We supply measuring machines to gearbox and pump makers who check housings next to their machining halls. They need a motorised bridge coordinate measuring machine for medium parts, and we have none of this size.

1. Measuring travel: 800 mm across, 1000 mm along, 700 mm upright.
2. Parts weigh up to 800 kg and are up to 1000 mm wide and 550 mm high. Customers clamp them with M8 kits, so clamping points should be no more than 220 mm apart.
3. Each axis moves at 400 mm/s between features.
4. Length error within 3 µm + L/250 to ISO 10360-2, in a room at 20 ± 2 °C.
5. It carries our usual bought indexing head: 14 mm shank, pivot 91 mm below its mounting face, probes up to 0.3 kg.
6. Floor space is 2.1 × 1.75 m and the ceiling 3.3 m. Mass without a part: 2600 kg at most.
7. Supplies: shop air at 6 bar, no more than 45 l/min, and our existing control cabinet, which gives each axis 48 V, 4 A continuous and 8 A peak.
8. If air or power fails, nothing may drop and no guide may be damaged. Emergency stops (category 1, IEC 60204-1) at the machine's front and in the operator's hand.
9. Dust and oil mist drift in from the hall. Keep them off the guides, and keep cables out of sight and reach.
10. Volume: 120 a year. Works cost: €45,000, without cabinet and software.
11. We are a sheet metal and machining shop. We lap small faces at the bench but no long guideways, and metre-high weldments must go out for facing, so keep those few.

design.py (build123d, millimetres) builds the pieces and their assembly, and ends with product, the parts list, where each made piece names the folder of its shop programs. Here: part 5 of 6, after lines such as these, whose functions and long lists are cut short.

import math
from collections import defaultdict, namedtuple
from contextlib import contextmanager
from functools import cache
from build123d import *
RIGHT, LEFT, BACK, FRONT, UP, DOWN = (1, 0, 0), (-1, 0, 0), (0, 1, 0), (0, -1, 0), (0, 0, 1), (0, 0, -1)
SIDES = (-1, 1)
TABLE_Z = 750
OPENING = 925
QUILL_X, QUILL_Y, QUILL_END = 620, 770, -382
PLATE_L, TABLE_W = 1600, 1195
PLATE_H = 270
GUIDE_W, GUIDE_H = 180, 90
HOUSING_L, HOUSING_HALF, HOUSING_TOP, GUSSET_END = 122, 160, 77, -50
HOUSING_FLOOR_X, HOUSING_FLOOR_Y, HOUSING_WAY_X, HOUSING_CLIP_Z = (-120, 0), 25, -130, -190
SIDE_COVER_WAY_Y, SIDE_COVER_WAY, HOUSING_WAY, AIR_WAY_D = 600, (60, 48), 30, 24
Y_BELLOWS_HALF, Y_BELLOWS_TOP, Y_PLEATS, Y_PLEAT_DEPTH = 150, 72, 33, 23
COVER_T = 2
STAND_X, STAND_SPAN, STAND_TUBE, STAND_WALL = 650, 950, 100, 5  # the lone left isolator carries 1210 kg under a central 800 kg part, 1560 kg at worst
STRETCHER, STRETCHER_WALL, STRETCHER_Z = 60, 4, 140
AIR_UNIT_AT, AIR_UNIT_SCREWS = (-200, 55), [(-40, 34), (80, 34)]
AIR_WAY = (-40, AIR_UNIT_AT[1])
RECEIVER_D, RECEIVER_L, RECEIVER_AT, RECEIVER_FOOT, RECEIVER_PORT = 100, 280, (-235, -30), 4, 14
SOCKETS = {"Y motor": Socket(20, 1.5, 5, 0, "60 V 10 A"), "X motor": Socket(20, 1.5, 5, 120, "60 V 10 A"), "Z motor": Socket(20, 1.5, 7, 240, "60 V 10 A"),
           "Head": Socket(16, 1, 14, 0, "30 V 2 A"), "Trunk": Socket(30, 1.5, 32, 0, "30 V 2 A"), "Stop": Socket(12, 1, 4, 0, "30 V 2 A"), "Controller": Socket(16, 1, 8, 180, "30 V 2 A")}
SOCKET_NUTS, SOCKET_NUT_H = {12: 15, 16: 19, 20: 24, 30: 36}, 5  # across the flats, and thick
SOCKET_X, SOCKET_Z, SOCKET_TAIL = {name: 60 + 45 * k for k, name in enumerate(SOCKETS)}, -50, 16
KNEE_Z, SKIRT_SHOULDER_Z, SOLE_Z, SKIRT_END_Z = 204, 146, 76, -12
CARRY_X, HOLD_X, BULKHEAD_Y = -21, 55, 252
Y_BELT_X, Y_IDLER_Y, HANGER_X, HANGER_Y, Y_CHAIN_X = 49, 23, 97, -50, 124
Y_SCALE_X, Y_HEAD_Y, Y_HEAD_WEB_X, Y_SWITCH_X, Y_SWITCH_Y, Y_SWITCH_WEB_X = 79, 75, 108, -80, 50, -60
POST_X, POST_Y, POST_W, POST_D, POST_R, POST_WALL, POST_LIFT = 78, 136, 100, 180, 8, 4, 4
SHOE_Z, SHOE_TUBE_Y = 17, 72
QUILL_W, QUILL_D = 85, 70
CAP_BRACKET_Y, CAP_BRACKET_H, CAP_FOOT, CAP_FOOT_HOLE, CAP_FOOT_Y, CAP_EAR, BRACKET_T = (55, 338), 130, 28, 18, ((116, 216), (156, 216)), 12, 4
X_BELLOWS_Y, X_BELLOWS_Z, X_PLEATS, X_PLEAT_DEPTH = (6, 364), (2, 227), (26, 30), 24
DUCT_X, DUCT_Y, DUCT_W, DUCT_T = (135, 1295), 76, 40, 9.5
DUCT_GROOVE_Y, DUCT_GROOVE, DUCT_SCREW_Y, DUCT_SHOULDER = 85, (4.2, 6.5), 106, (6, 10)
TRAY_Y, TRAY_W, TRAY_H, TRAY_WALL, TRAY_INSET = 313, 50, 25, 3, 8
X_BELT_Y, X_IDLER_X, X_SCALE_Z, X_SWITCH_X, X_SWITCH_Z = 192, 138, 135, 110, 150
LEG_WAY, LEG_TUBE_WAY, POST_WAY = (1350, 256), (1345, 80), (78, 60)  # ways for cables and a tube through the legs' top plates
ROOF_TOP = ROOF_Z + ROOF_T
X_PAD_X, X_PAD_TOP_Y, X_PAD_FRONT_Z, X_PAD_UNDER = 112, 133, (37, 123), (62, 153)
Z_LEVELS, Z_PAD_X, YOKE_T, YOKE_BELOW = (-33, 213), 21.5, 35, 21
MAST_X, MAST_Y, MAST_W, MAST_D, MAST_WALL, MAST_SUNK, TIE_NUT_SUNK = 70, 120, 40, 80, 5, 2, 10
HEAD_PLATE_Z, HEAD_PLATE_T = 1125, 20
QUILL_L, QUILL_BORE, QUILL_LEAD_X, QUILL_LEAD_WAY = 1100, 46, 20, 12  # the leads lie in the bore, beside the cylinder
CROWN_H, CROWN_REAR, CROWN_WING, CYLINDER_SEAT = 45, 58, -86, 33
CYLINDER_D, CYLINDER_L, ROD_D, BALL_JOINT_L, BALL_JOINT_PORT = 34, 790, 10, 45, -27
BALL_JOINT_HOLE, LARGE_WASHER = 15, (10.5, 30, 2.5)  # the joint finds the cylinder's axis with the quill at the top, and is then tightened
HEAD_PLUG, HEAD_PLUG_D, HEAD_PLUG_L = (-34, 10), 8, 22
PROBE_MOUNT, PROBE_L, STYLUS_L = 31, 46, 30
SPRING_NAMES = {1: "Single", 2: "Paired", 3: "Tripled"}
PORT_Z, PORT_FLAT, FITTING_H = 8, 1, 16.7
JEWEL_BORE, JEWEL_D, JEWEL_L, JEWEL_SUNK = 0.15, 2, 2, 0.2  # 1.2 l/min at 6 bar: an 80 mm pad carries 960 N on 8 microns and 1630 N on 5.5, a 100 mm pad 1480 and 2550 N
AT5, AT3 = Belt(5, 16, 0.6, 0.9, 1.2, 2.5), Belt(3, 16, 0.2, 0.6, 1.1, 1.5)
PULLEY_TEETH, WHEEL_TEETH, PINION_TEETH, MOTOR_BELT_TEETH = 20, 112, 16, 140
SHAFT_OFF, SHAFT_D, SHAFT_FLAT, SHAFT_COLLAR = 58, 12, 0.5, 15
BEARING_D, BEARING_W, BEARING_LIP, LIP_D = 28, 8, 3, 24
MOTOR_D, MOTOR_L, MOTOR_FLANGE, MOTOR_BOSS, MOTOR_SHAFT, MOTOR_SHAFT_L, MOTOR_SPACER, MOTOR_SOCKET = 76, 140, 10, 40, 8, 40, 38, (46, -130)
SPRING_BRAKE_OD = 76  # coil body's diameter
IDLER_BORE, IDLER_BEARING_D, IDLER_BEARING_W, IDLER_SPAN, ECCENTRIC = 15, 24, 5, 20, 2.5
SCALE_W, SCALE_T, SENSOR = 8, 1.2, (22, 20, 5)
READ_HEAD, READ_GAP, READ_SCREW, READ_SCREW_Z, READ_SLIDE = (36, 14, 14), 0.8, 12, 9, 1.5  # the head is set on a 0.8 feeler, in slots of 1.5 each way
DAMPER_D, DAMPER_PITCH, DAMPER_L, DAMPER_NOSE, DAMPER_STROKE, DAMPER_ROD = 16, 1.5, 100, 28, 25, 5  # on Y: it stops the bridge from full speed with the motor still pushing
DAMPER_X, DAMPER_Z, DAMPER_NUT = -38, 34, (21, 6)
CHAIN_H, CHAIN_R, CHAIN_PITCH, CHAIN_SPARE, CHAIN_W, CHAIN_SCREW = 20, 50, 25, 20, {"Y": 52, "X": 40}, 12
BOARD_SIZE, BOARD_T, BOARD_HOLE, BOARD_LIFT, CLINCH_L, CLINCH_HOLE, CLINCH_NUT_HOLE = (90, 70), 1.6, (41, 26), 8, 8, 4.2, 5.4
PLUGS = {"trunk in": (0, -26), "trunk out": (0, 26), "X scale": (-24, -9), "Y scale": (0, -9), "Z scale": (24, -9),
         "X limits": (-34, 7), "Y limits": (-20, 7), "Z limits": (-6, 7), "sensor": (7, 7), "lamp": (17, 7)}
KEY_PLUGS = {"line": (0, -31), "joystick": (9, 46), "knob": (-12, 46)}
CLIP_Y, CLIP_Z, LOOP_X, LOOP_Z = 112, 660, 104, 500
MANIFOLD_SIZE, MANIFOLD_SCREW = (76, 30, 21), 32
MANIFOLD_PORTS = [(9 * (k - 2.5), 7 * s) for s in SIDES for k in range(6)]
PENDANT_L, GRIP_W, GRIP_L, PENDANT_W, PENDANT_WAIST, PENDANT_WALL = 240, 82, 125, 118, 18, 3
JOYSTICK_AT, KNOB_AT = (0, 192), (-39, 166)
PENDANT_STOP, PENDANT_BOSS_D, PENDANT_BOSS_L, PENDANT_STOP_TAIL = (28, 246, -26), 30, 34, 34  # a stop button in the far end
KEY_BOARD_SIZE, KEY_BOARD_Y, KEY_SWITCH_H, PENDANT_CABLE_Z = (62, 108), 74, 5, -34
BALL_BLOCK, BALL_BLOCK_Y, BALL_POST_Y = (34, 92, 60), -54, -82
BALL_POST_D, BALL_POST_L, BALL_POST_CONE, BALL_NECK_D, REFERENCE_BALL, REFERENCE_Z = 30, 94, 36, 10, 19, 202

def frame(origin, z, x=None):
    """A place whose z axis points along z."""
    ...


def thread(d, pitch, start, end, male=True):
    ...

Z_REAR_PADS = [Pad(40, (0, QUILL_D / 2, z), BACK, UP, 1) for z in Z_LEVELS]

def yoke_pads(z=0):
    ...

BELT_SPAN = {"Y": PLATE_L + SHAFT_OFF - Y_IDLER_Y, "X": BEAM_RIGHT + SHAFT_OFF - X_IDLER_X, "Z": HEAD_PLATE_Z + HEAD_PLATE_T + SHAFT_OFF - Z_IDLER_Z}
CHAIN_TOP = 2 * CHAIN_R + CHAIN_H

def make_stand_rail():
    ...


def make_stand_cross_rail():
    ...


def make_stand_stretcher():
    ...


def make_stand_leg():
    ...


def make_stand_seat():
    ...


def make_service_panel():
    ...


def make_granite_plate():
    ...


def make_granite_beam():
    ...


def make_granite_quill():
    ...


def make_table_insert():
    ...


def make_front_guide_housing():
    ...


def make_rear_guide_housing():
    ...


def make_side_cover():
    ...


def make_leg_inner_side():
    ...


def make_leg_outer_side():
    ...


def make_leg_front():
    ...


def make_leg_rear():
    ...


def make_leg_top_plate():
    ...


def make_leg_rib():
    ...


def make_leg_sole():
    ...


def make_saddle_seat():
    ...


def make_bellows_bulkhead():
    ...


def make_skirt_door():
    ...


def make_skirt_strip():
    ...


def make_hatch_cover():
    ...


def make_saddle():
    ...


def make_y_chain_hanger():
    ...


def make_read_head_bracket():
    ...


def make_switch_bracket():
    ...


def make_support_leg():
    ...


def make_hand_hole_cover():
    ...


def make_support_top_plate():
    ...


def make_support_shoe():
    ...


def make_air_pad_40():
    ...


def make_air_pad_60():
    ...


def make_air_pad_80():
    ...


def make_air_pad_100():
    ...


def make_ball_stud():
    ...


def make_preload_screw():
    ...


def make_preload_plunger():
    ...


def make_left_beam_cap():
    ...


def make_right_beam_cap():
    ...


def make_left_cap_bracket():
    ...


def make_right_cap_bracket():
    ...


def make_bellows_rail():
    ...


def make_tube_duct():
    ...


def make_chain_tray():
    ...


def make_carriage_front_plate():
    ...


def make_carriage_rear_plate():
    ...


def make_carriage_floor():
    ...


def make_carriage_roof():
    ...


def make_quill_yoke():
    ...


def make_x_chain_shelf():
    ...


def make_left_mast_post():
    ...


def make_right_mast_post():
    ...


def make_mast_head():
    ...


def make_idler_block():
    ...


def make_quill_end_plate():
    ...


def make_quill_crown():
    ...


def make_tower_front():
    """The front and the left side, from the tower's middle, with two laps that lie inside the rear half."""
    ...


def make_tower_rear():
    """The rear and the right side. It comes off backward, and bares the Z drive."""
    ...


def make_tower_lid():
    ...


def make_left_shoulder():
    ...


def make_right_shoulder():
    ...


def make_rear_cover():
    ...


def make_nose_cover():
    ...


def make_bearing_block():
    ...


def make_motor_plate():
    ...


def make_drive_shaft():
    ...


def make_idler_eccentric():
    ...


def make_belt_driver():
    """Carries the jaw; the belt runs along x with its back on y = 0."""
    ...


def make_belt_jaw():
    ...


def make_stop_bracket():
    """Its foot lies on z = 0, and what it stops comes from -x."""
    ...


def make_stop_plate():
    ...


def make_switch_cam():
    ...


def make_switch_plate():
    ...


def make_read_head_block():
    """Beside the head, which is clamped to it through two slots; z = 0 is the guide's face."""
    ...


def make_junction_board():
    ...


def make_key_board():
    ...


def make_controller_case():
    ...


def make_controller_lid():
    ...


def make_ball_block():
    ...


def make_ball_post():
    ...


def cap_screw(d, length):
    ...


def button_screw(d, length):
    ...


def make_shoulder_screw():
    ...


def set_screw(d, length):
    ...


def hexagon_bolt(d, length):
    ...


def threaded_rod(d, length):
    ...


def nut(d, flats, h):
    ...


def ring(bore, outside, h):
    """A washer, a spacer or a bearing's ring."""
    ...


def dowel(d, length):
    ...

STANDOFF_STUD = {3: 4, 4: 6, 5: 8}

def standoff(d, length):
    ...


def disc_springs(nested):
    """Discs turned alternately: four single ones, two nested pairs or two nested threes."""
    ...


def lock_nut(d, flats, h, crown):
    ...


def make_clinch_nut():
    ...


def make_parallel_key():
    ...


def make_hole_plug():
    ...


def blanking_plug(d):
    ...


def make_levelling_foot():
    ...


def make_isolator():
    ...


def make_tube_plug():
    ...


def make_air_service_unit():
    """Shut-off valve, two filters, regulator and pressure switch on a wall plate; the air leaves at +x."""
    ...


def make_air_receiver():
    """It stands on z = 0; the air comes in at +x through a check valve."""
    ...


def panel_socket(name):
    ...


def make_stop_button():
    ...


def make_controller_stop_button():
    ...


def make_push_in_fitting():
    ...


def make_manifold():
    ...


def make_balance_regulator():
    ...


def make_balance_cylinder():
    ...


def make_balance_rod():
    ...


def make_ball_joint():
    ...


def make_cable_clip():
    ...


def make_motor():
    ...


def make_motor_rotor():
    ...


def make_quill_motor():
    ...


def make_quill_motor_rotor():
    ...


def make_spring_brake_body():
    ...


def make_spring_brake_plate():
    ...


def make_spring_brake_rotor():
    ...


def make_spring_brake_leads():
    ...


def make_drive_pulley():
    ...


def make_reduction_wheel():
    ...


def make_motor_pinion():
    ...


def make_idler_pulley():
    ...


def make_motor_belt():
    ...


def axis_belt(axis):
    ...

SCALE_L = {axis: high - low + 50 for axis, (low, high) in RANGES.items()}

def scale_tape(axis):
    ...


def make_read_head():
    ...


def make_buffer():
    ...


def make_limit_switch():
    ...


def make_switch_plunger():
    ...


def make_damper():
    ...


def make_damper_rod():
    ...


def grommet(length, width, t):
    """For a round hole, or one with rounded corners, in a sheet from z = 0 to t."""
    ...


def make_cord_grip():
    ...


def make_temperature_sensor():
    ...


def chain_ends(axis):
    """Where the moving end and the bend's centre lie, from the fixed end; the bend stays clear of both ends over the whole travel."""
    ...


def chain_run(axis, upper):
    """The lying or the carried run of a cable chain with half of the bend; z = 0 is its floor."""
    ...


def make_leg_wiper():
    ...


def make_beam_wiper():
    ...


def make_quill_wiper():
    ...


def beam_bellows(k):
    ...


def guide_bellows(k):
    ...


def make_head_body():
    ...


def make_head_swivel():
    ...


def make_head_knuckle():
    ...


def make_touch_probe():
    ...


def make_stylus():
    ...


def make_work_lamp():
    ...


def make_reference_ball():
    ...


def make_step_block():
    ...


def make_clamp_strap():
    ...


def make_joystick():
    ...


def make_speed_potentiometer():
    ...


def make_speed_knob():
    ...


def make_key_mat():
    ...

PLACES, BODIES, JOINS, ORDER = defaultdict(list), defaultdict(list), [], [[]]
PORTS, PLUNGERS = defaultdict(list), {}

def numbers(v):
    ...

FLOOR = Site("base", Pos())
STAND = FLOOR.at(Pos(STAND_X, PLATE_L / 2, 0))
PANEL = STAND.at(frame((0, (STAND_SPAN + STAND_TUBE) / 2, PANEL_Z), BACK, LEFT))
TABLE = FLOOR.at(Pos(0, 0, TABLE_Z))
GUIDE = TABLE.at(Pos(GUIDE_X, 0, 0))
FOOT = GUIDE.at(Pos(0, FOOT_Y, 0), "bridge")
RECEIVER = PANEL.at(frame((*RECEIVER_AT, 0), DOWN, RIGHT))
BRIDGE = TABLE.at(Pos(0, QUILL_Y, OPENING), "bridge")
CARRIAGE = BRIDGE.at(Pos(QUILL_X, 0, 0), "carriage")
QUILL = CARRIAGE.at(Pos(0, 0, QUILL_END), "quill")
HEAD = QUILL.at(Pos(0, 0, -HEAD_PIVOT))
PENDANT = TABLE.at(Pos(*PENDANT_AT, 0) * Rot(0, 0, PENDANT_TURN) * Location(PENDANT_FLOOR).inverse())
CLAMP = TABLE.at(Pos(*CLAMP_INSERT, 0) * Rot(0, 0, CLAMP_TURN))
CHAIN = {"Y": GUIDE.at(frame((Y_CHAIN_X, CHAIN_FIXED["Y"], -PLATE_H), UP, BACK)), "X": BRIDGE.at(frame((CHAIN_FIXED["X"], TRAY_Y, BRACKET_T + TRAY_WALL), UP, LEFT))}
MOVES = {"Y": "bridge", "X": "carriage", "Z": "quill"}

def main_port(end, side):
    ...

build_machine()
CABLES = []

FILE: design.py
POWER, SIGNAL, AIR = "#d96a1e plastic", "#6f7276 plastic", "#2f6fc4 plastic"
LANES = {"Y": {"X motor": -18, "Z motor": -9, "trunk": 0, "head": 9, "air": 17}, "X": {"Z motor": -12, "trunk": -3, "head": 5, "air": 12}}


def via(site, *points):
    return [(site.body, Vector(site.point(*p))) for p in points]


def lead_out(site, at=(0, 0, 0), length=20):
    """From a port, straight out along its z axis."""
    return via(site, at, (*at[:2], at[2] + length))


def from_plug(board, plug, length=20):
    return lead_out(PORTS["board"][board], (*PLUGS[plug], BOARD_T + (9 if "trunk" in plug else 6)), length)


def from_socket(name, length):
    return lead_out(PANEL.at(frame((SOCKET_X[name], SOCKET_Z, BRACKET_T - SOCKET_TAIL), DOWN)), length=length)


def cable(d, finish, *runs):
    """Straight from corner to corner; each corner is rounded to five diameters where there is room."""
    corners = [corner for run in runs for corner in run]
    legs = [b[1] - a[1] for a, b in zip(corners, corners[1:])]
    needs = [0, *(5 * d * math.tan(math.radians(a.get_angle(b)) / 2) for a, b in zip(legs, legs[1:])), 0]
    fits = [min(1, 0.98 * leg.length / (needs[k] + needs[k + 1] + 1e-6)) for k, leg in enumerate(legs)]
    through = [(*corners[0], legs[0])]
    for k, (body, p) in enumerate(corners[1:-1], 1):
        reach = needs[k] * min(fits[k - 1], fits[k])
        through += [(body, p - legs[k - 1].normalized() * reach, legs[k - 1]), (body, p + legs[k].normalized() * reach, legs[k])] if reach > 0.5 else [(body, p, legs[k])]
    through.append((*corners[-1], legs[-1]))
    CABLES.append({"d": d, "finish": finish, "through": [[body, numbers(p), numbers(way.normalized())] for body, p, way in through]})


def through_chain(axis, lane):
    (moving, bend), y, low, high = chain_ends(axis), LANES[axis][lane], CHAIN_H / 2, CHAIN_TOP - CHAIN_H / 2
    cut = CHAIN_R * math.tan(math.pi / 8)
    lying = via(CHAIN[axis], (0, y, low), (bend + cut, y, low), (bend + CHAIN_R, y, low + CHAIN_R - cut))
    return lying + via(CHAIN[axis].at(body=MOVES[axis]), (bend + CHAIN_R, y, high - CHAIN_R + cut), (bend + cut, y, high), (moving, y, high))


def into_leg(lane):
    """Along the stand, up through the side cover, round the Y chain and up through the leg's sole."""
    k, x, floor = list(LANES["Y"]).index(lane), Y_CHAIN_X - LANES["Y"][lane], CHAIN_H / 2 - PLATE_H
    rise, y, shelf = SIDE_COVER_WAY_Y - 18, HANGER_Y - 66 - 11 * k, STRETCHER_Z + STRETCHER / 2 + 5
    stand = via(STAND, (STAND_SPAN / 2 + 22 - 11 * k, 330 - 12 * k, shelf), (STAND_SPAN / 2 + 22 - 11 * k, rise - PLATE_L / 2, shelf))
    return stand + via(GUIDE, (x, rise, shelf - TABLE_Z), (x, rise, floor)) + through_chain("Y", lane) + via(FOOT, (x, y, floor + 2 * CHAIN_R), (Y_CHAIN_X, y, -50), (Y_CHAIN_X, y, 112), (60, y, KNEE_Z))


def onto_carriage(lane, rise):
    """Up through the leg's top plate, along the tray, round the X chain and up behind the carriage."""
    x, y = LEG_WAY[0] + 18 - 12 * list(LANES["X"]).index(lane), TRAY_Y - LANES["X"][lane]
    low = BRACKET_T + TRAY_WALL + CHAIN_H / 2
    beam = via(BRIDGE, (x, LEG_WAY[1] - 2, -200), (x, LEG_WAY[1] - 2, 40), (x, y, 40), (x - 90, y, 40), (x - 180, y, low))
    return beam + through_chain("X", lane) + via(CARRIAGE, (rise, y, low + 2 * CHAIN_R))


def into_quill(s):
    """Up a post, through its clip, down in a hanging loop and into the quill's bore."""
    x, crown = s * (MAST_X + MAST_W / 2 + 6), QUILL_L + CROWN_H
    post = via(CARRIAGE, (x, CLIP_Y, 420), (x, CLIP_Y, CLIP_Z + 45), (s * LOOP_X, 55, CLIP_Z + 45), (s * LOOP_X, 55, LOOP_Z))
    return post + via(QUILL, (s * LOOP_X, -10, LOOP_Z - QUILL_END), (s * LOOP_X, -10, crown + 35), (s * QUILL_LEAD_X, 0, crown + 35), (s * QUILL_LEAD_X, 0, crown))


def lay_cables():
    z_motor, x_motor, y_motor = PORTS["motor"]
    y_head, z_head, x_head = (PORTS[f"{axis} read head"][0].at(frame((s * READ_HEAD[0] / 2, 0, READ_SCREW_Z), (s, 0, 0))) for axis, s in zip("YZX", (-1, -1, 1)))
    plate_sensor, leg_sensor, post_sensor, beam_sensor, quill_sensor = (site.at(frame((s * SENSOR[0] / 2, 0, SENSOR[2] / 2), (s, 0, 0))) for site, s in zip(PORTS["sensor"], (-1, 1, 1, -1, 1)))
    under = -PLATE_H - 35

    def from_housing(s, k):
        """Out through an end housing's floor, and under the plate to the rear part of the stand."""
        x, y = HOUSING_WAY_X + 7 * k, PLATE_L / 2 + s * (PLATE_L + HOUSING_L) / 2
        return via(GUIDE, (x, y, -PLATE_H + 30), (x, y, under), (-85 + 7 * k, y - s * 150, under), (-85 + 7 * k, 1130 + 8 * k, under - 160))

    # Motors and head
    cable(7, POWER, lead_out(y_motor, length=29), from_housing(1, 0)[1:], from_socket("Y motor", 170)[::-1])
    cable(7, POWER, from_socket("X motor", 160), into_leg("X motor"), via(FOOT, (-55, -27, 500)), lead_out(x_motor, length=45)[::-1])
    cable(7, POWER, from_socket("Z motor", 170), into_leg("Z motor"), onto_carriage("Z motor", 85), via(CARRIAGE, (85, 325, 255), (25, 235, 330), (25, 200, 700)), lead_out(z_motor, length=150)[::-1])
    cable(3, POWER, lead_out(z_motor, (0, 5, 0), 25), via(PORTS["brake"][0], (-71, 0, 16.4), (-SPRING_BRAKE_OD / 2 - 14.8, 0, 16.4)))
    cable(5, "black rubber", from_socket("Head", 195), into_leg("head"), onto_carriage("head", 120), via(CARRIAGE, (120, 308, 275), (-96, 235, 322)), into_quill(-1),
          via(QUILL, (-QUILL_LEAD_X, 0, 200), (4, -1, 46), (*HEAD_PLUG, 0)))
    # The signal trunk, from board to board
    cable(9, SIGNAL, from_socket("Trunk", 70), from_plug(0, "trunk in", 66)[::-1])
    cable(9, SIGNAL, from_plug(0, "trunk out", 190), into_leg("trunk"), via(FOOT, (30, -60, 300)), from_plug(1, "trunk in", 60)[::-1])
    cable(9, SIGNAL, from_plug(1, "trunk out", 75), onto_carriage("trunk", 102), via(CARRIAGE, (102, 316, 270), (0, 200, 325)), from_plug(2, "trunk in", 32)[::-1])
    # Leads to the base board, and those of the stop button and the pressure switch
    cable(3, SIGNAL, lead_out(plate_sensor, length=20), from_housing(1, -1), from_plug(0, "sensor", 170)[::-1])
    cable(5, "yellow plastic", lead_out(PORTS["stop button"][0].at(frame((0, 0, -47), DOWN)), length=25),
          via(GUIDE, *((HOUSING_WAY_X, -6, HOUSING_CLIP_Z + s * 40) for s in (1, -1))), from_housing(-1, -1), from_socket("Stop", 200)[::-1])
    x, y = AIR_UNIT_AT[0] + 80, AIR_WAY[1] - 6.5
    cable(3, "yellow plastic", via(PANEL, (x, AIR_UNIT_AT[1] - 20, 20), (x, 0, 20), (AIR_WAY[0], 0, 20), (AIR_WAY[0], y, 20), (AIR_WAY[0], y, -90)), from_socket("Stop", 80)[::-1])
    # Leads to the leg board
    cable(4, SIGNAL, lead_out(y_head, length=32), via(FOOT, (Y_SCALE_X, 125, 130), (10, 90, 260)), from_plug(1, "Y scale", 50)[::-1])
    for switch, s in zip(PORTS["Y switch"], SIDES):
        cable(3, SIGNAL, lead_out(switch, length=100), via(FOOT, (-40, s * 20, 300)), from_plug(1, "Y limits", 50 + 5 * s)[::-1])
    cable(3, SIGNAL, lead_out(beam_sensor, length=3), via(BRIDGE, *((LEG_WAY[0], LEG_WAY[1] - 11, z) for z in (6, -200))), from_plug(1, "sensor", 50)[::-1])
    cable(3, SIGNAL, lead_out(leg_sensor, length=20), from_plug(1, "sensor", 45)[::-1])
    # The support leg's sensor: along the beam in the duct's groove, above the pad's tube
    (start, end), lane, over = DUCT_X, DUCT_GROOVE_Y, DUCT_GROOVE[0] / 2 - DUCT_GROOVE[1] + 3.3
    rise, fall = (POST_WAY[0] - 2.8, POST_WAY[1] - 1.7), (LEG_TUBE_WAY[0] + 3.3, LEG_TUBE_WAY[1])
    cable(2, SIGNAL, lead_out(post_sensor, length=20),
          via(BRIDGE, (*rise, -400), (*rise, 19.3), (start - 9, lane, 19.3), (start + 36, lane, over), (end - 31, lane, over), (end + 14, lane, 19.3), (*fall, 19.3), (*fall, -200)),
          via(FOOT, (0, 45, 560)), from_plug(1, "sensor", 55)[::-1])
    # Leads to the carriage board
    cable(4, SIGNAL, lead_out(x_head, length=19), via(CARRIAGE, (-37, 242, 300)), from_plug(2, "X scale", 20)[::-1])
    cable(4, SIGNAL, lead_out(z_head, length=30), via(CARRIAGE, (97, 44, 102), (97, 44, 250), (30, 70, 250), (30, 110, 250), (16, 112, 380)), from_plug(2, "Z scale", 18)[::-1])
    for switch, s in zip(PORTS["X switch"], SIDES):
        cable(3, SIGNAL, lead_out(switch, length=20), via(CARRIAGE, (s * X_SWITCH_X, 299, 270), (s * 10, 200, 340)), from_plug(2, "X limits", 34 + 3 * s)[::-1])
    for switch, s, z in zip(PORTS["Z switch"], SIDES, (380, 600)):
        cable(3, SIGNAL, lead_out(switch, length=25), via(CARRIAGE, (-10, 129, z)), from_plug(2, "Z limits", 47 + 3 * s)[::-1])
    behind = via(CARRIAGE, (20, 172, 400), (96, 172, 370))
    cable(3, SIGNAL, from_plug(2, "lamp", 16), behind, into_quill(1), via(QUILL, (QUILL_LEAD_X, 0, 10), (QUILL_W / 2 + 9, 0, 10)))
    cable(3, SIGNAL, from_plug(2, "sensor", 22), behind, into_quill(1)[:-2], via(QUILL, (LOOP_X - 30, -37.5, QUILL_L + 62)), lead_out(quill_sensor, length=71)[::-1])
    # Hand controller
    keys = PENDANT.at(frame((0, KEY_BOARD_Y, COVER_T - CLINCH_L - BOARD_T - 6), DOWN, LEFT))
    x = PENDANT.point(0, -30, 0)[0]
    cable(5, "black rubber", via(PENDANT, (0, KEY_BOARD_Y + KEY_PLUGS["line"][1], -14), (0, KEY_BOARD_Y + KEY_PLUGS["line"][1], PENDANT_CABLE_Z), (0, -10, PENDANT_CABLE_Z)),
          via(TABLE, (x, -18, -10), (x + 20, -22, -200), (x + 20, -22, -420), (x, 330, -560)), from_socket("Controller", 300)[::-1])
    for plug, (x, y), z in (("joystick", JOYSTICK_AT, -24), ("knob", KNOB_AT, -5)):
        cable(2, SIGNAL, lead_out(keys, (-KEY_PLUGS[plug][0], KEY_PLUGS[plug][1], 0), 10), via(PENDANT, (x, y - 30, z), (x, y - 17, z)))
    (x, y, z), branch = PENDANT_STOP, KEY_BOARD_Y + KEY_PLUGS["line"][1] + 4  # four cores of the controller's cable branch off at its plug, to the stop button
    cable(3, "yellow plastic", via(PENDANT, (x, y - PENDANT_STOP_TAIL, z), (x, GRIP_L + 30, z), (0, 70, PENDANT_CABLE_Z), (0, branch, PENDANT_CABLE_Z), (0, branch, -14)))


def lay_air_lines():
    leg, left, right = PORTS["manifold"]
    free, pads = {site: list(MANIFOLD_PORTS) for site in PORTS["manifold"]}, iter(PORTS["pad"])

    def main_line(site, end, side, length):
        return lead_out(site.at(main_port(end, side)), length=length)

    def outlet(site, length):
        return lead_out(site, (*free[site].pop(0), MANIFOLD_SIZE[2] + 3), length)[::-1]

    def feed(length, site, corners, manifold, above):
        cable(4, AIR, lead_out(next(pads), length=length), via(site, *corners), outlet(manifold, above))

    unit = PANEL.at(frame((AIR_UNIT_AT[0] + 114, AIR_UNIT_AT[1], BRACKET_T + 26), RIGHT))
    reach = RECEIVER_L / 2 + RECEIVER_PORT
    store, inlet = (RECEIVER.at(frame((s * reach, 0, RECEIVER_FOOT + RECEIVER_D / 2), (s, 0, 0))) for s in SIDES)
    cable(6, AIR, lead_out(unit, length=AIR_WAY[0] - AIR_UNIT_AT[0] - 114), via(PANEL, (*AIR_WAY, -RECEIVER_FOOT - RECEIVER_D / 2)), lead_out(inlet, length=AIR_WAY[0] - RECEIVER_AT[0] - reach)[::-1])
    cable(6, AIR, lead_out(store, length=24), via(PANEL, (RECEIVER_AT[0] - reach - 24, RECEIVER_AT[1] + 20, -130)), into_leg("air"), main_line(leg, -1, 1, 70)[::-1])
    cable(6, AIR, main_line(leg, 1, 1, 80), via(FOOT, (30, 118, 450)), onto_carriage("air", 43), via(CARRIAGE, (43, TRAY_Y - 12, ROOF_TOP + MANIFOLD_SIZE[2] / 2)), main_line(right, -1, 1, 19)[::-1])
    cable(6, AIR, main_line(right, -1, -1, 30), main_line(left, 1, -1, 30)[::-1])
    for s in SIDES:  # saddles: up through the sole's two windows
        feed(16.3, FOOT, [(CARRY_X, s * 138, 220)], leg, 60)
        feed(16.3, FOOT, [(-98, s * 148, 110), (-50, s * 120, 240)], leg, 70)
        feed(16.3, FOOT, [(98, s * 148, 110), (45, s * 130, 240)], leg, 30)
        feed(44.3, FOOT, [(110, s * 130, -GUIDE_H - PORT_Z), (110, s * 130, 110), (35, s * 140, 230)], leg, 40)
    (start, end), groove = DUCT_X, (DUCT_GROOVE_Y, DUCT_GROOVE[0] / 2 - DUCT_GROOVE[1])
    along_the_beam = [(*POST_WAY, -700), (*POST_WAY, 16), (start - 15, groove[0], 16), (start + 30, *groove), (end - 25, *groove), (end + 20, groove[0], 16), (*LEG_TUBE_WAY, 16), (*LEG_TUBE_WAY, -250)]
    feed(16.3, BRIDGE, [(POST_X, POST_Y + SHOE_TUBE_Y, 120 - OPENING), *along_the_beam], leg, 90)
    sides = dict(zip(SIDES, (left, right)))
    for s in SIDES:  # beam: up through the roof's two openings
        feed(25, CARRIAGE, [(s * 12, 126, 168), (s * 12, 126, 290), (s * 12, 185, 290)], sides[s], 32)
    for s in SIDES:  # the front pads: through the front plate's windows, clear of the bellows rail
        for z, x in zip(X_PAD_FRONT_Z, (91, 86)):
            feed(13.3, CARRIAGE, [(s * 53, 44, z), (s * x, 44, z), (s * x, 44, 165), (s * (x + 29), 44, 215), (s * (x + 29), 44, 262), (s * (x + 29), 165, 262)], sides[s], 24)
    for s in SIDES:
        feed(48.3, CARRIAGE, [(s * 62, 247, 40), (s * 42, 247, 110), (s * 42, 247, 280)], sides[s], 22)
    for s in SIDES:
        feed(24.3, CARRIAGE, [(s * 42, 241, 286)], sides[s], 28)
    for level in Z_LEVELS:  # quill: outside the yokes and the posts
        for k, pad in enumerate([*yoke_pads(level), Z_REAR_PADS[level > 0]]):
            s, y = (math.copysign(1, pad.at[0] or level), pad.at[1] + 8 * pad.way[1])
            x, high = s * (100 + 5 * (k // 2)), 270 + 8 * (level < 0)
            climb = [(x, y, high)] if level > 0 else [(s * 70, y, level + 62), (x, min(y, 25), 90), (x, min(y, 25), high)]
            feed(high - level - 35.7 if level > 0 else 26.3, CARRIAGE, [*climb, (x, 165, high)], sides[s], 24)
    regulator = PORTS["regulator"][0]
    cable(4, AIR, via(regulator, (0, 14, 22), (0, -150, 22)), outlet(right, 70))
    cable(4, AIR, via(regulator, (0, 50, 22), (0, 110, 22)), via(CARRIAGE, (40, 172, 800), (40, 172, HEAD_PLATE_Z + BALL_JOINT_PORT), *((x, 0, HEAD_PLATE_Z + BALL_JOINT_PORT) for x in (40, 20))))


lay_cables()
lay_air_lines()

TIP = Vector(HEAD.point(0, 0, -PROBE_MOUNT - PROBE_L - STYLUS_L))
TO_BALL = Vector(CLAMP.point(0, BALL_POST_Y, REFERENCE_Z)) - TIP
TOUCH = REFERENCE_BALL / 2 + 2.5


def probe_at(x, y, z):
    return dict(zip("XYZ", numbers(TO_BALL + Vector(x, y, z))))


SHOW = [{"move": {"A": -90, **probe_at(0, 0, 80)}, "seconds": 1.2}, {"move": probe_at(0, 0, TOUCH), "seconds": 0.5}, {"move": probe_at(45, 0, 40), "seconds": 0.4},
        {"move": probe_at(45, 0, 0), "seconds": 0.3}, {"move": probe_at(TOUCH, 0, 0), "seconds": 0.4}, {"move": {"X": 150, "Z": 150}, "seconds": 1},
        {"move": {"X": 450, "Y": -480, "B": 150, "A": -45}, "seconds": 1.8}, {"move": {"Z": -300}, "seconds": 1.1}, {"move": {"X": 0, "Y": 0, "Z": 0, "B": 0, "A": 0}, "seconds": 1.5}]


# What each piece is made of, or bought as

STEEL, SHEET, ALUMINIUM, ALUMINIUM_SHEET, EXTRUSION = "mild steel S235", "steel DC01", "aluminium 6061-T6", "aluminium 5052-H32", "aluminium 6063-T6"
WHITE, TURQUOISE, GREY = "#d9d8cb paint", "#2f8c9c paint", "#4a4e52 paint"
MADE = [
    (STEEL, GREY, [make_stand_rail, make_stand_cross_rail, make_stand_stretcher, make_stand_leg, make_stand_seat, make_service_panel]),
    (STEEL, WHITE, [make_leg_inner_side, make_leg_outer_side, make_leg_front, make_leg_rear, make_leg_top_plate, make_leg_rib, make_leg_sole, make_saddle_seat, make_bellows_bulkhead,
                    make_hatch_cover, make_support_leg, make_support_top_plate]),
    (STEEL, "zinc steel", [make_y_chain_hanger, make_left_cap_bracket, make_right_cap_bracket, make_x_chain_shelf, make_motor_plate, make_belt_driver, make_stop_bracket, make_stop_plate,
                           make_switch_cam]),
    (STEEL, "blackened steel", [make_ball_block]),
    (SHEET, TURQUOISE, [make_front_guide_housing, make_rear_guide_housing, make_left_beam_cap, make_right_beam_cap]),
    (SHEET, GREY, [make_side_cover]),
    (SHEET, WHITE, [make_hand_hole_cover, make_skirt_door, make_skirt_strip]),
    (SHEET, "zinc steel", [make_read_head_bracket, make_switch_bracket, make_switch_plate]),
    ("cast iron", GREY, [make_saddle]),
    ("stainless steel 303", "stainless steel", [make_table_insert]),
    ("alloy steel 42CrMo4", "blackened steel", [make_ball_stud, make_preload_screw, make_preload_plunger, make_drive_shaft]),
    ("free-cutting steel 11SMnPb30", "blackened steel", [make_idler_eccentric, make_ball_post]),
    ("aluminium 7075-T6", "#55524a anodised aluminium", [make_air_pad_40, make_air_pad_60, make_air_pad_80, make_air_pad_100]),
    (ALUMINIUM, "aluminium", [make_support_shoe, make_carriage_front_plate, make_carriage_rear_plate, make_carriage_floor, make_carriage_roof, make_quill_yoke, make_mast_head,
                              make_idler_block, make_quill_crown, make_bearing_block, make_belt_jaw, make_read_head_block]),
    (ALUMINIUM, "#2c2b2a paint", [make_quill_end_plate]),
    (EXTRUSION, "aluminium", [make_bellows_rail, make_tube_duct, make_chain_tray, make_left_mast_post, make_right_mast_post]),
    (ALUMINIUM_SHEET, WHITE, [make_tower_front, make_tower_rear, make_tower_lid, make_nose_cover, make_rear_cover, make_controller_lid]),
    (ALUMINIUM_SHEET, TURQUOISE, [make_left_shoulder, make_right_shoulder]),
    ("PA12", "#38383a paint", [make_controller_case]),
    ("FR4", "green", [make_junction_board, make_key_board]),
]
STANDARD = {"Cap screw": "ISO4762", "Button screw": "ISO7380", "Set screw": "ISO4026", "Hexagon bolt": "ISO4017", "Tapping screw": "TAPPING", "Threaded rod": "ROD",
            "Nut": "ISO4032", "Thin nut": "ISO4035", "Washer": "ISO7089", "Dowel": "ISO2338", "Lock nut": "ISO7040", "Clinch nut": "CLINCH", "Clinch standoff": "STANDOFF"}
DENSITY = {"granite": 2.95, "steel": 7.85, "brass": 8.5, "aluminium": 2.7, "rubber": 1.4, "PA6": 1.14, "fabric": 1.1}


def bought(what, part, material, finish, grams=None, **more):
    threads = {"threads": part.threads} if getattr(part, "threads", None) else {}
    return {"bought": what, "material": material, "finish": finish, "grams": grams or round(part.volume * DENSITY[material] / 1000, 1), **threads, **more}


def panel_nut(what, d, pitch, flats, h, material, finish):
    return bought(what, nut(d, flats, h), material, finish, threads=[thread(d, pitch, (0, 0, 0), (0, 0, h), False)])

def list_pieces():
    pieces = {}
    for material, finish, makers in MADE:
        for make in makers:
            folder = make.__name__.removeprefix("make_")
            pieces[folder.replace("_", " ").capitalize()] = {"folder": folder, "material": material, "finish": finish, **({"threads": make().threads} if make().threads else {})}
    for name in PLACES:
        kind, _, size = name.rpartition(" ")
        if kind in STANDARD:
            pieces[name] = {"bought": f"{STANDARD[kind]} {size}"}
    for name in ("Threaded rod M8x130", "Washer M8", "Nut M8"):
        pieces[name]["finish"] = "blackened steel"
    for size in (6001, 6802):
        pieces |= {f"Bearing {size} {which} ring": {"bought": f"BEARING {size}"} for which in ("inner", "outer")}
    for d, length in ((3, BOARD_LIFT), (4, 28), (5, 90)):
        pieces[f"Standoff M{d}x{length}"] = bought(f"male-female hexagon standoff M{d} x {length} + {STANDOFF_STUD[d]}", standoff(d, length), "brass", "brass")
    for nested, name in SPRING_NAMES.items():
        pieces[f"{name} disc springs"] = bought(f"stack of {'six' if nested == 3 else 'four'} disc springs DIN 2093 A, 10 x 5.2 x 0.5, {name.lower()}", disc_springs(nested), "steel", "blackened steel", flexible=True)
    for name, (d, pitch, contacts, key, rating) in SOCKETS.items():
        pieces[f"{name} socket"] = bought(f"circular panel socket M{d}, {contacts} contacts, key at {key} degrees, {rating}", panel_socket(name), "brass", "nickel", 2 * d)
        pieces[f"Socket nut M{d}"] = panel_nut(f"panel nut M{d} x {pitch}", d, pitch, SOCKET_NUTS[d], SOCKET_NUT_H, "brass", "nickel")
    for d in (4, 6):
        pieces[f"Blanking plug {d}"] = bought(f"blanking plug for a {d} mm push-in port", blanking_plug(d), "PA6", "red plastic")
    for axis in "XYZ":
        pieces[f"{axis} belt"] = bought(f"timing belt AT5, 16 wide, endless, {2 * BELT_SPAN[axis] + PULLEY_TEETH * AT5.pitch} long, steel cords", axis_belt(axis), "rubber", "#d8d4c4 plastic", flexible=True)
        pieces[f"{axis} scale"] = bought(f"optical tape scale, 20 micron, with a reference mark, self-adhesive, {SCALE_L[axis]} long", scale_tape(axis), "steel", "gold")
    for axis in "XY":
        for upper, run in enumerate(("lying", "carried")):
            pieces[f"{axis} chain {run} run"] = bought(f"cable chain {CHAIN_W[axis]} x {CHAIN_H}, R {CHAIN_R}, with tapped steel end brackets", chain_run(axis, upper), "PA6", "black plastic")
    for k in (0, 1):
        pieces[f"{('Left', 'Right')[k]} beam bellows"] = bought(f"pleated way bellows 358 x 225, {X_PLEATS[k]} pleats, with stiffeners and guide lugs", beam_bellows(k), "fabric", "#17181a fabric", flexible=True)
        pieces[f"{('Front', 'Rear')[k]} guide bellows"] = bought(f"pleated way bellows 300 x 160, {Y_PLEATS} pleats {Y_PLEAT_DEPTH} deep, {('front', 'rear')[k]}", guide_bellows(k), "fabric", "#17181a fabric", flexible=True)
    motor, quill_motor = "DC servo motor 48 V 0.7 N m 4 A with tachometer", "DC servo motor 48 V 0.7 N m 4 A with tachometer and keyed rear shaft"
    brake, cylinder = "spring-applied brake 2 N m, 24 V, bore 10, 76 x 32", "low-friction air cylinder 32 x 730, stainless barrel, hollow rod"
    switch, damper = "ball plunger limit switch M8 x 1 for a passing cam, 3 mm stroke, NC, 24 V 0.1 A", "hydraulic shock absorber M16 x 1.5, 25 mm stroke, 45 J"
    head = "indexing probe head with two servo motors and locks, 0.45 N m"
    return pieces | {
        "Granite plate": bought("lapped granite surface plate 1600 x 1492 x 270 with guideway and inserts", make_granite_plate(), "granite", "#3d4038 granite"),
        "Granite beam": bought("lapped granite guide beam 1418 x 140 x 160, stepped at one end, with inserts", make_granite_beam(), "granite", "#2c2b2a granite"),
        "Granite quill": bought("lapped granite guide beam 1080 x 85 x 70, cored, with inserts", make_granite_quill(), "granite", "#2c2b2a granite"),
        "Levelling foot": bought("machine levelling foot M16 x 80, base 100, 2000 kg", make_levelling_foot(), "steel", "zinc steel"),
        "Isolator": bought("rubber machine mount 160 x 50, M16, 2500 kg", make_isolator(), "rubber", "black rubber", 2000),
        "Tube plug": bought("tube end plug for 100 x 100 x 5", make_tube_plug(), "PA6", "black plastic"),
        "Air service unit": bought("air service unit G1/4, 10 bar: shut-off valve, two filters, regulator, pressure switch", make_air_service_unit(), "aluminium", "grey paint", 1100),
        "Air receiver": bought("air receiver 2 l, 16 bar, with feet and a check valve in its inlet", make_air_receiver(), "steel", "grey paint", 1700),
        "Shoulder screw": bought("shoulder screw 6 x 10, M5, ISO 7379, 12.9", make_shoulder_screw(), "steel", "blackened steel"),
        "Stop button": bought("emergency stop button 22 mm, 40 mm head, twist release, two NC contacts", make_stop_button(), "PA6", "red plastic", 56),
        "Controller stop button": bought("emergency stop button 16 mm, 30 mm head, twist release, two NC contacts", make_controller_stop_button(), "PA6", "red plastic", 20),
        "Stop button ring": panel_nut("panel nut M22 x 1.5, plastic", 22, 1.5, 27, 6, "PA6", "grey plastic"),
        "Push-in fitting": bought("push-in pneumatic fitting M5, 4 mm tube, straight, 10 bar", make_push_in_fitting(), "brass", "nickel", 7.6),
        "Manifold": bought("push-in air manifold, 6 mm through, twelve 4 mm outlets", make_manifold(), "PA6", "black plastic"),
        "Balance regulator": bought("precision air regulator 0.1 to 4 bar, relieving, set by a screw", make_balance_regulator(), "aluminium", "grey paint"),
        "Balance cylinder": bought(cylinder, make_balance_cylinder(), "steel", "stainless steel"),
        "Balance rod": bought(cylinder, make_balance_rod(), "steel", "chrome"),
        "Ball joint": bought("axial ball joint M10 with air passage", make_ball_joint(), "steel", "zinc steel"),
        "Large washer M10": bought("large washer ISO 7093, 10.5 x 30 x 2.5", ring(*LARGE_WASHER), "steel", "zinc steel"),
        "Cable clip": bought("self-adhesive cable clip, 7 mm", make_cable_clip(), "PA6", "black plastic"),
        "Leg wiper": bought("self-adhesive felt strip 84 x 24 x 5", make_leg_wiper(), "fabric", "#17181a fabric", 4, flexible=True),
        "Beam wiper": bought("self-adhesive felt strip 64 x 19 x 5", make_beam_wiper(), "fabric", "#17181a fabric", 2, flexible=True),
        "Quill wiper": bought("self-adhesive felt frame 113 x 98 x 5, for a quill of 85 x 70", make_quill_wiper(), "fabric", "#17181a fabric", 9, flexible=True),
        "Cylinder nut": panel_nut("cylinder mounting nut M22 x 1.5", 22, 1.5, 27, 8, "steel", "zinc steel"),
        "Orifice": bought("sapphire orifice 0.15 mm in a 2 x 2 brass sleeve", ring(JEWEL_BORE, JEWEL_D, JEWEL_L), "brass", "brass", 0.05),
        "Hole plug": bought("hole plug 30 mm, flat head 35, panel 0.8 to 3.2", make_hole_plug(), "PA6", "white plastic"),
        "Parallel key": bought("parallel key DIN6885 A 4 x 4 x 20, steel C45", make_parallel_key(), "steel", "steel"),
        "Motor": bought(motor, make_motor(), "steel", "black paint", 1900),
        "Motor rotor": bought(motor, make_motor_rotor(), "steel", "steel", 800),
        "Quill motor": bought(quill_motor, make_quill_motor(), "steel", "black paint", 1900),
        "Quill motor rotor": bought(quill_motor, make_quill_motor_rotor(), "steel", "steel", 800),
        "Spring brake body": bought(brake, make_spring_brake_body(), "steel", "zinc steel", 471),
        "Spring brake plate": bought(brake, make_spring_brake_plate(), "steel", "blackened steel", 126),
        "Spring brake rotor": bought(brake, make_spring_brake_rotor(), "steel", "blackened steel", 53),
        "Spring brake leads": bought(brake, make_spring_brake_leads(), "rubber", "red rubber", 0.27),
        "Motor spacer": bought("round spacer M5 x 38, plain, outside 10", ring(5.3, 10, MOTOR_SPACER), "aluminium", "aluminium"),
        "Motor pinion": bought("timing pulley AT3, 16 teeth, 16 mm belt, bore 8", make_motor_pinion(), "aluminium", "aluminium"),
        "Reduction wheel": bought("timing pulley AT3, 112 teeth, 16 mm belt, bore 12 with keyway", make_reduction_wheel(), "aluminium", "aluminium"),
        "Drive pulley": bought("timing pulley AT5, 20 teeth, 16 mm belt, bore 12 with keyway", make_drive_pulley(), "aluminium", "aluminium"),
        "Idler pulley": bought("timing idler pulley AT5, 20 teeth, 16 mm belt, seats 24", make_idler_pulley(), "aluminium", "aluminium"),
        "Motor belt": bought("timing belt AT3, 16 wide, endless, 420 long, 140 teeth", make_motor_belt(), "rubber", "#d8d4c4 plastic", flexible=True),
        "Read head": bought("optical encoder read head 5 V, 0.1 micron, with reference pulse", make_read_head(), "aluminium", "black paint"),
        "Buffer": bought("rubber buffer mount 25 x 20 M6, stud 18 mm and tapped hole", make_buffer(), "rubber", "black rubber", 28),
        "Damper": bought(damper, make_damper(), "steel", "blackened steel"),
        "Damper rod": bought(damper, make_damper_rod(), "steel", "chrome"),
        "Damper nut": panel_nut("shock absorber mounting nut M16 x 1.5", DAMPER_D, DAMPER_PITCH, *DAMPER_NUT, "steel", "blackened steel"),
        "Limit switch": bought(switch, make_limit_switch(), "brass", "nickel"),
        "Switch plunger": bought(switch, make_switch_plunger(), "steel", "steel"),
        "Grommet 24": bought("rubber grommet for a 24 mm hole", grommet(AIR_WAY_D, AIR_WAY_D, BRACKET_T), "rubber", "black rubber"),
        "Grommet 30": bought("rubber grommet for a 30 mm hole", grommet(HOUSING_WAY, HOUSING_WAY, COVER_T), "rubber", "black rubber"),
        "Edge grommet": bought("rubber grommet for a 60 x 48 opening", grommet(*SIDE_COVER_WAY, COVER_T), "rubber", "black rubber"),
        "Cord grip": bought("strain relief bush for 5 mm cable", make_cord_grip(), "rubber", "black rubber"),
        "Temperature sensor": bought("digital surface temperature sensor, 1-Wire, 5 V, calibrated to 0.1 K", make_temperature_sensor(), "aluminium", "aluminium"),
        "Head body": bought(head, make_head_body(), "aluminium", "#1b1b1c paint", 470),
        "Head swivel": bought(head, make_head_swivel(), "aluminium", "#111112 plastic", 105),
        "Head knuckle": bought(head, make_head_knuckle(), "aluminium", "#111112 plastic", 70),
        "Touch probe": bought("touch-trigger probe, M8 mount, M2 stylus", make_touch_probe(), "steel", "stainless steel", 22),
        "Stylus": bought("stylus M2 x 30 with 4 mm ruby ball", make_stylus(), "steel", "stainless steel"),
        "Work lamp": bought("LED work lamp 24 V 1 W, lead through its foot", make_work_lamp(), "aluminium", "#1b1b1c paint", 90),
        "Reference ball": bought("reference sphere 19 mm on M4 stud", make_reference_ball(), "steel", "chrome"),
        "Step block": bought("step block of a clamping kit, 25 x 54 x 90", make_step_block(), "steel", "blackened steel"),
        "Clamp strap": bought("slotted clamp of a clamping kit, M8, 90 long", make_clamp_strap(), "steel", "blackened steel"),
        "Joystick": bought("three-axis Hall joystick 5 V, panel mount", make_joystick(), "PA6", "black plastic", 95),
        "Joystick ring": panel_nut("panel nut M36 x 1.5, plastic", 36, 1.5, 41, 5, "PA6", "black plastic"),
        "Speed potentiometer": bought("potentiometer 16 mm, 10k linear, M7 bush", make_speed_potentiometer(), "steel", "zinc steel", 8),
        "Potentiometer nut": panel_nut("panel nut M7 x 0.75", 7, 0.75, 10, 2, "brass", "nickel"),
        "Speed knob": bought("push-on control knob 15 x 15", make_speed_knob(), "PA6", "black plastic"),
        "Key mat": bought("silicone keypad, 12 keys, self-adhesive", make_key_mat(), "rubber", "#d9d8cb plastic"),
    }


if __name__ == "__main__":
    assembly = Compound(children=[
        *[place * make_stand_rail() for place in PLACES["Stand rail"]],  # Stand rail
        *[place * make_stand_cross_rail() for place in PLACES["Stand cross rail"]],  # Stand cross rail
        *[place * make_stand_leg() for place in PLACES["Stand leg"]],  # Stand leg
        *[place * make_stand_stretcher() for place in PLACES["Stand stretcher"]],  # Stand stretcher
        *[place * make_stand_seat() for place in PLACES["Stand seat"]],  # Stand seat
        *[place * nut(16, 24, 8) for place in PLACES["Thin nut M16"]],  # Thin nut M16
        *[place * make_levelling_foot() for place in PLACES["Levelling foot"]],  # Levelling foot
        *[place * make_tube_plug() for place in PLACES["Tube plug"]],  # Tube plug
        *[place * make_isolator() for place in PLACES["Isolator"]],  # Isolator
        *[place * hexagon_bolt(16, 60) for place in PLACES["Hexagon bolt M16x60"]],  # Hexagon bolt M16x60
        PLACES["Service panel"][0] * make_service_panel(),  # Service panel-1
        PLACES["Grommet 24"][0] * grommet(AIR_WAY_D, AIR_WAY_D, BRACKET_T),  # Grommet 24-1
        *[place * ring(3, CLINCH_HOLE, CLINCH_L) for place in PLACES["Clinch standoff M3x8"]],  # Clinch standoff M3x8
        *[place * make_junction_board() for place in PLACES["Junction board"]],  # Junction board
        *[place * cap_screw(3, 6) for place in PLACES["Cap screw M3x6"]],  # Cap screw M3x6
        PLACES["Y motor socket"][0] * panel_socket("Y motor"),  # Y motor socket-1
        *[place * nut(20, SOCKET_NUTS[20], SOCKET_NUT_H) for place in PLACES["Socket nut M20"]],  # Socket nut M20
        PLACES["X motor socket"][0] * panel_socket("X motor"),  # X motor socket-1
        PLACES["Z motor socket"][0] * panel_socket("Z motor"),  # Z motor socket-1
        PLACES["Head socket"][0] * panel_socket("Head"),  # Head socket-1
        *[place * nut(16, SOCKET_NUTS[16], SOCKET_NUT_H) for place in PLACES["Socket nut M16"]],  # Socket nut M16
        PLACES["Trunk socket"][0] * panel_socket("Trunk"),  # Trunk socket-1
        PLACES["Socket nut M30"][0] * nut(30, SOCKET_NUTS[30], SOCKET_NUT_H),  # Socket nut M30-1
        PLACES["Stop socket"][0] * panel_socket("Stop"),  # Stop socket-1
        PLACES["Socket nut M12"][0] * nut(12, SOCKET_NUTS[12], SOCKET_NUT_H),  # Socket nut M12-1
        PLACES["Controller socket"][0] * panel_socket("Controller"),  # Controller socket-1
        PLACES["Air receiver"][0] * make_air_receiver(),  # Air receiver-1
        *[place * cap_screw(5, 8) for place in PLACES["Cap screw M5x8"]],  # Cap screw M5x8
        PLACES["Air service unit"][0] * make_air_service_unit(),  # Air service unit-1
        *[place * cap_screw(4, 8) for place in PLACES["Cap screw M4x8"]],  # Cap screw M4x8
        *[place * button_screw(5, 10) for place in PLACES["Button screw M5x10"]],  # Button screw M5x10
        PLACES["Granite plate"][0] * make_granite_plate(),  # Granite plate-1
        *[place * make_table_insert() for place in PLACES["Table insert"]],  # Table insert
        PLACES["Y scale"][0] * scale_tape("Y"),  # Y scale-1
        *[place * make_temperature_sensor() for place in PLACES["Temperature sensor"]],  # Temperature sensor
        *[place * make_cable_clip() for place in PLACES["Cable clip"]],  # Cable clip
        PLACES["Leg sole"][0] * make_leg_sole(),  # Leg sole-1
        *[place * make_saddle_seat() for place in PLACES["Saddle seat"]],  # Saddle seat
        *[place * make_bellows_bulkhead() for place in PLACES["Bellows bulkhead"]],  # Bellows bulkhead
        PLACES["Leg inner side"][0] * make_leg_inner_side(),  # Leg inner side-1
        PLACES["Leg outer side"][0] * make_leg_outer_side(),  # Leg outer side-1
        *[place * make_clinch_nut() for place in PLACES["Clinch nut M4"]],  # Clinch nut M4
        *[place * make_leg_rib() for place in PLACES["Leg rib"]],  # Leg rib
        PLACES["Leg top plate"][0] * make_leg_top_plate(),  # Leg top plate-1
        PLACES["Leg front"][0] * make_leg_front(),  # Leg front-1
        PLACES["Leg rear"][0] * make_leg_rear(),  # Leg rear-1
        *[place * dowel(8, 24) for place in PLACES["Dowel 8x24"]],  # Dowel 8x24
        *[place * make_saddle() for place in PLACES["Saddle"]],  # Saddle
        *[place * make_air_pad_100() for place in PLACES["Air pad 100"]],  # Air pad 100
        *[place * ring(JEWEL_BORE, JEWEL_D, JEWEL_L) for place in PLACES["Orifice"]],  # Orifice
        *[place * make_push_in_fitting() for place in PLACES["Push-in fitting"]],  # Push-in fitting
        *[place * make_ball_stud() for place in PLACES["Ball stud"]],  # Ball stud
        *[place * nut(12, 18, 6) for place in PLACES["Thin nut M12x1"]],  # Thin nut M12x1
        *[place * cap_screw(10, 45) for place in PLACES["Cap screw M10x45"]],  # Cap screw M10x45
        *[place * make_air_pad_80() for place in PLACES["Air pad 80"]],  # Air pad 80
        *[place * make_preload_screw() for place in PLACES["Preload screw"]],  # Preload screw
        *[place * make_preload_plunger() for place in PLACES["Preload plunger"]],  # Preload plunger
        *[place * disc_springs(3) for place in PLACES["Tripled disc springs"]],  # Tripled disc springs
        *[place * make_air_pad_60() for place in PLACES["Air pad 60"]],  # Air pad 60
        *[place * disc_springs(2) for place in PLACES["Paired disc springs"]],  # Paired disc springs
        *[place * make_belt_driver() for place in PLACES["Belt driver"]],  # Belt driver
        *[place * cap_screw(5, 12) for place in PLACES["Cap screw M5x12"]],  # Cap screw M5x12
        PLACES["Y chain hanger"][0] * make_y_chain_hanger(),  # Y chain hanger-1
        PLACES["Read head bracket"][0] * make_read_head_bracket(),  # Read head bracket-1
        *[place * make_read_head_block() for place in PLACES["Read head block"]],  # Read head block
        *[place * cap_screw(3, 8) for place in PLACES["Cap screw M3x8"]],  # Cap screw M3x8
        PLACES["Switch bracket"][0] * make_switch_bracket(),  # Switch bracket-1
        *[place * make_switch_plunger() for place in PLACES["Switch plunger"]],  # Switch plunger
        *[place * make_limit_switch() for place in PLACES["Limit switch"]],  # Limit switch
        *[place * nut(8, 13, 4) for place in PLACES["Thin nut M8x1"]],  # Thin nut M8x1
        *[place * make_switch_cam() for place in PLACES["Switch cam"]],  # Switch cam
        PLACES["Hatch cover"][0] * make_hatch_cover(),  # Hatch cover-1
        *[place * make_manifold() for place in PLACES["Manifold"]],  # Manifold
        *[place * blanking_plug(4) for place in PLACES["Blanking plug 4"]],  # Blanking plug 4
        *[place * blanking_plug(6) for place in PLACES["Blanking plug 6"]],  # Blanking plug 6
        *[place * cap_screw(4, 25) for place in PLACES["Cap screw M4x25"]],  # Cap screw M4x25
        *[place * button_screw(4, 10) for place in PLACES["Button screw M4x10"]],  # Button screw M4x10
        PLACES["Support leg"][0] * make_support_leg(),  # Support leg-1
        PLACES["Support top plate"][0] * make_support_top_plate(),  # Support top plate-1
        PLACES["Support shoe"][0] * make_support_shoe(),  # Support shoe-1
        *[place * button_screw(5, 12) for place in PLACES["Button screw M5x12"]],  # Button screw M5x12
        PLACES["Hand hole cover"][0] * make_hand_hole_cover(),  # Hand hole cover-1
        *[place * button_screw(4, 6) for place in PLACES["Button screw M4x6"]],  # Button screw M4x6
        PLACES["Granite beam"][0] * make_granite_beam(),  # Granite beam-1
        *[place * ring(10.5, 20, 2) for place in PLACES["Washer M10"]],  # Washer M10
        *[place * cap_screw(10, 180) for place in PLACES["Cap screw M10x180"]],  # Cap screw M10x180
        *[place * cap_screw(10, 80) for place in PLACES["Cap screw M10x80"]],  # Cap screw M10x80
        PLACES["X scale"][0] * scale_tape("X"),  # X scale-1
        PLACES["Tube duct"][0] * make_tube_duct(),  # Tube duct-1
        PLACES["Button screw M5x20"][0] * button_screw(5, 20),  # Button screw M5x20-1
        *[place * make_shoulder_screw() for place in PLACES["Shoulder screw"]],  # Shoulder screw
        PLACES["Carriage front plate"][0] * make_carriage_front_plate(),  # Carriage front plate-1
        *[place * make_quill_yoke() for place in PLACES["Quill yoke"]],  # Quill yoke
        *[place * cap_screw(6, 25) for place in PLACES["Cap screw M6x25"]],  # Cap screw M6x25
        *[place * cap_screw(3, 16) for place in PLACES["Cap screw M3x16"]],  # Cap screw M3x16
        *[place * dowel(6, 24) for place in PLACES["Dowel 6x24"]],  # Dowel 6x24
        PLACES["Carriage floor"][0] * make_carriage_floor(),  # Carriage floor-1
        PLACES["Carriage roof"][0] * make_carriage_roof(),  # Carriage roof-1
        PLACES["Carriage rear plate"][0] * make_carriage_rear_plate(),  # Carriage rear plate-1
        *[place * make_read_head() for place in PLACES["Read head"]],  # Read head
        *[place * ring(3.2, 7, 0.5) for place in PLACES["Washer M3"]],  # Washer M3
        PLACES["Granite quill"][0] * make_granite_quill(),  # Granite quill-1
        PLACES["Z scale"][0] * scale_tape("Z"),  # Z scale-1
        PLACES["Quill end plate"][0] * make_quill_end_plate(),  # Quill end plate-1
        *[place * cap_screw(5, 25) for place in PLACES["Cap screw M5x25"]],  # Cap screw M5x25
        PLACES["Balance cylinder"][0] * make_balance_cylinder(),  # Balance cylinder-1
        PLACES["Balance rod"][0] * make_balance_rod(),  # Balance rod-1
        PLACES["Quill crown"][0] * make_quill_crown(),  # Quill crown-1
        PLACES["Cylinder nut"][0] * nut(22, 27, 8),  # Cylinder nut-1
        PLACES["Ball joint"][0] * make_ball_joint(),  # Ball joint-1
        *[place * cap_screw(5, 30) for place in PLACES["Cap screw M5x30"]],  # Cap screw M5x30
        *[place * make_air_pad_40() for place in PLACES["Air pad 40"]],  # Air pad 40
        *[place * disc_springs(1) for place in PLACES["Single disc springs"]],  # Single disc springs
        PLACES["Idler block"][0] * make_idler_block(),  # Idler block-1
        *[place * cap_screw(6, 30) for place in PLACES["Cap screw M6x30"]],  # Cap screw M6x30
        *[place * make_idler_eccentric() for place in PLACES["Idler eccentric"]],  # Idler eccentric
        *[place * make_idler_pulley() for place in PLACES["Idler pulley"]],  # Idler pulley
        *[place * ring(IDLER_BORE, 17.9, IDLER_BEARING_W) for place in PLACES["Bearing 6802 inner ring"]],  # Bearing 6802 inner ring
        *[place * ring(18.4, IDLER_BEARING_D, IDLER_BEARING_W) for place in PLACES["Bearing 6802 outer ring"]],  # Bearing 6802 outer ring
        *[place * ring(6.4, 12, 1.6) for place in PLACES["Washer M6"]],  # Washer M6
        *[place * cap_screw(6, 50) for place in PLACES["Cap screw M6x50"]],  # Cap screw M6x50
        *[place * threaded_rod(10, 930) for place in PLACES["Threaded rod M10x930"]],  # Threaded rod M10x930
        PLACES["Left mast post"][0] * make_left_mast_post(),  # Left mast post-1
        PLACES["Right mast post"][0] * make_right_mast_post(),  # Right mast post-1
        *[place * standoff(3, 8) for place in PLACES["Standoff M3x8"]],  # Standoff M3x8
        PLACES["Mast head"][0] * make_mast_head(),  # Mast head-1
        *[place * nut(10, 16, 8.4) for place in PLACES["Nut M10"]],  # Nut M10
        PLACES["Large washer M10"][0] * ring(*LARGE_WASHER),  # Large washer M10-1
        *[place * make_bearing_block() for place in PLACES["Bearing block"]],  # Bearing block
        *[place * make_drive_shaft() for place in PLACES["Drive shaft"]],  # Drive shaft
        *[place * ring(SHAFT_D, 17.1, BEARING_W) for place in PLACES["Bearing 6001 inner ring"]],  # Bearing 6001 inner ring
        *[place * ring(17.7, BEARING_D, BEARING_W) for place in PLACES["Bearing 6001 outer ring"]],  # Bearing 6001 outer ring
        *[place * make_motor_plate() for place in PLACES["Motor plate"]],  # Motor plate
        *[place * button_screw(5, 16) for place in PLACES["Button screw M5x16"]],  # Button screw M5x16
        *[place * make_parallel_key() for place in PLACES["Parallel key"]],  # Parallel key
        *[place * make_drive_pulley() for place in PLACES["Drive pulley"]],  # Drive pulley
        *[place * set_screw(4, 5) for place in PLACES["Set screw M4x5"]],  # Set screw M4x5
        *[place * make_reduction_wheel() for place in PLACES["Reduction wheel"]],  # Reduction wheel
        PLACES["Quill motor"][0] * make_quill_motor(),  # Quill motor-1
        PLACES["Quill motor rotor"][0] * make_quill_motor_rotor(),  # Quill motor rotor-1
        *[place * make_motor_pinion() for place in PLACES["Motor pinion"]],  # Motor pinion
        *[place * set_screw(4, 6) for place in PLACES["Set screw M4x6"]],  # Set screw M4x6
        PLACES["Spring brake rotor"][0] * make_spring_brake_rotor(),  # Spring brake rotor-1
        PLACES["Spring brake plate"][0] * make_spring_brake_plate(),  # Spring brake plate-1
        PLACES["Spring brake body"][0] * make_spring_brake_body(),  # Spring brake body-1
        PLACES["Spring brake leads"][0] * make_spring_brake_leads(),  # Spring brake leads-1
        *[place * cap_screw(4, 40) for place in PLACES["Cap screw M4x40"]],  # Cap screw M4x40
        *[place * make_motor_belt() for place in PLACES["Motor belt"]],  # Motor belt
        *[place * ring(5.3, 10, 1) for place in PLACES["Washer M5"]],  # Washer M5
        *[place * cap_screw(5, 16) for place in PLACES["Cap screw M5x16"]],  # Cap screw M5x16
        *[place * cap_screw(6, 40) for place in PLACES["Cap screw M6x40"]],  # Cap screw M6x40
        PLACES["Z belt"][0] * axis_belt("Z"),  # Z belt-1
        *[place * make_belt_jaw() for place in PLACES["Belt jaw"]],  # Belt jaw
        *[place * cap_screw(4, 12) for place in PLACES["Cap screw M4x12"]],  # Cap screw M4x12
        *[place * make_stop_bracket() for place in PLACES["Stop bracket"]],  # Stop bracket
        *[place * make_buffer() for place in PLACES["Buffer"]],  # Buffer
        *[place * lock_nut(6, 10, 5.2, 7) for place in PLACES["Lock nut M6"]],  # Lock nut M6
        *[place * make_switch_plate() for place in PLACES["Switch plate"]],  # Switch plate
        PLACES["Balance regulator"][0] * make_balance_regulator(),  # Balance regulator-1
        *[place * cap_screw(4, 30) for place in PLACES["Cap screw M4x30"]],  # Cap screw M4x30
        *[place * make_motor() for place in PLACES["Motor"]],  # Motor
        *[place * make_motor_rotor() for place in PLACES["Motor rotor"]],  # Motor rotor
        *[place * ring(5.3, 10, MOTOR_SPACER) for place in PLACES["Motor spacer"]],  # Motor spacer
        *[place * cap_screw(5, 55) for place in PLACES["Cap screw M5x55"]],  # Cap screw M5x55
        PLACES["X belt"][0] * axis_belt("X"),  # X belt-1
        PLACES["Left cap bracket"][0] * make_left_cap_bracket(),  # Left cap bracket-1
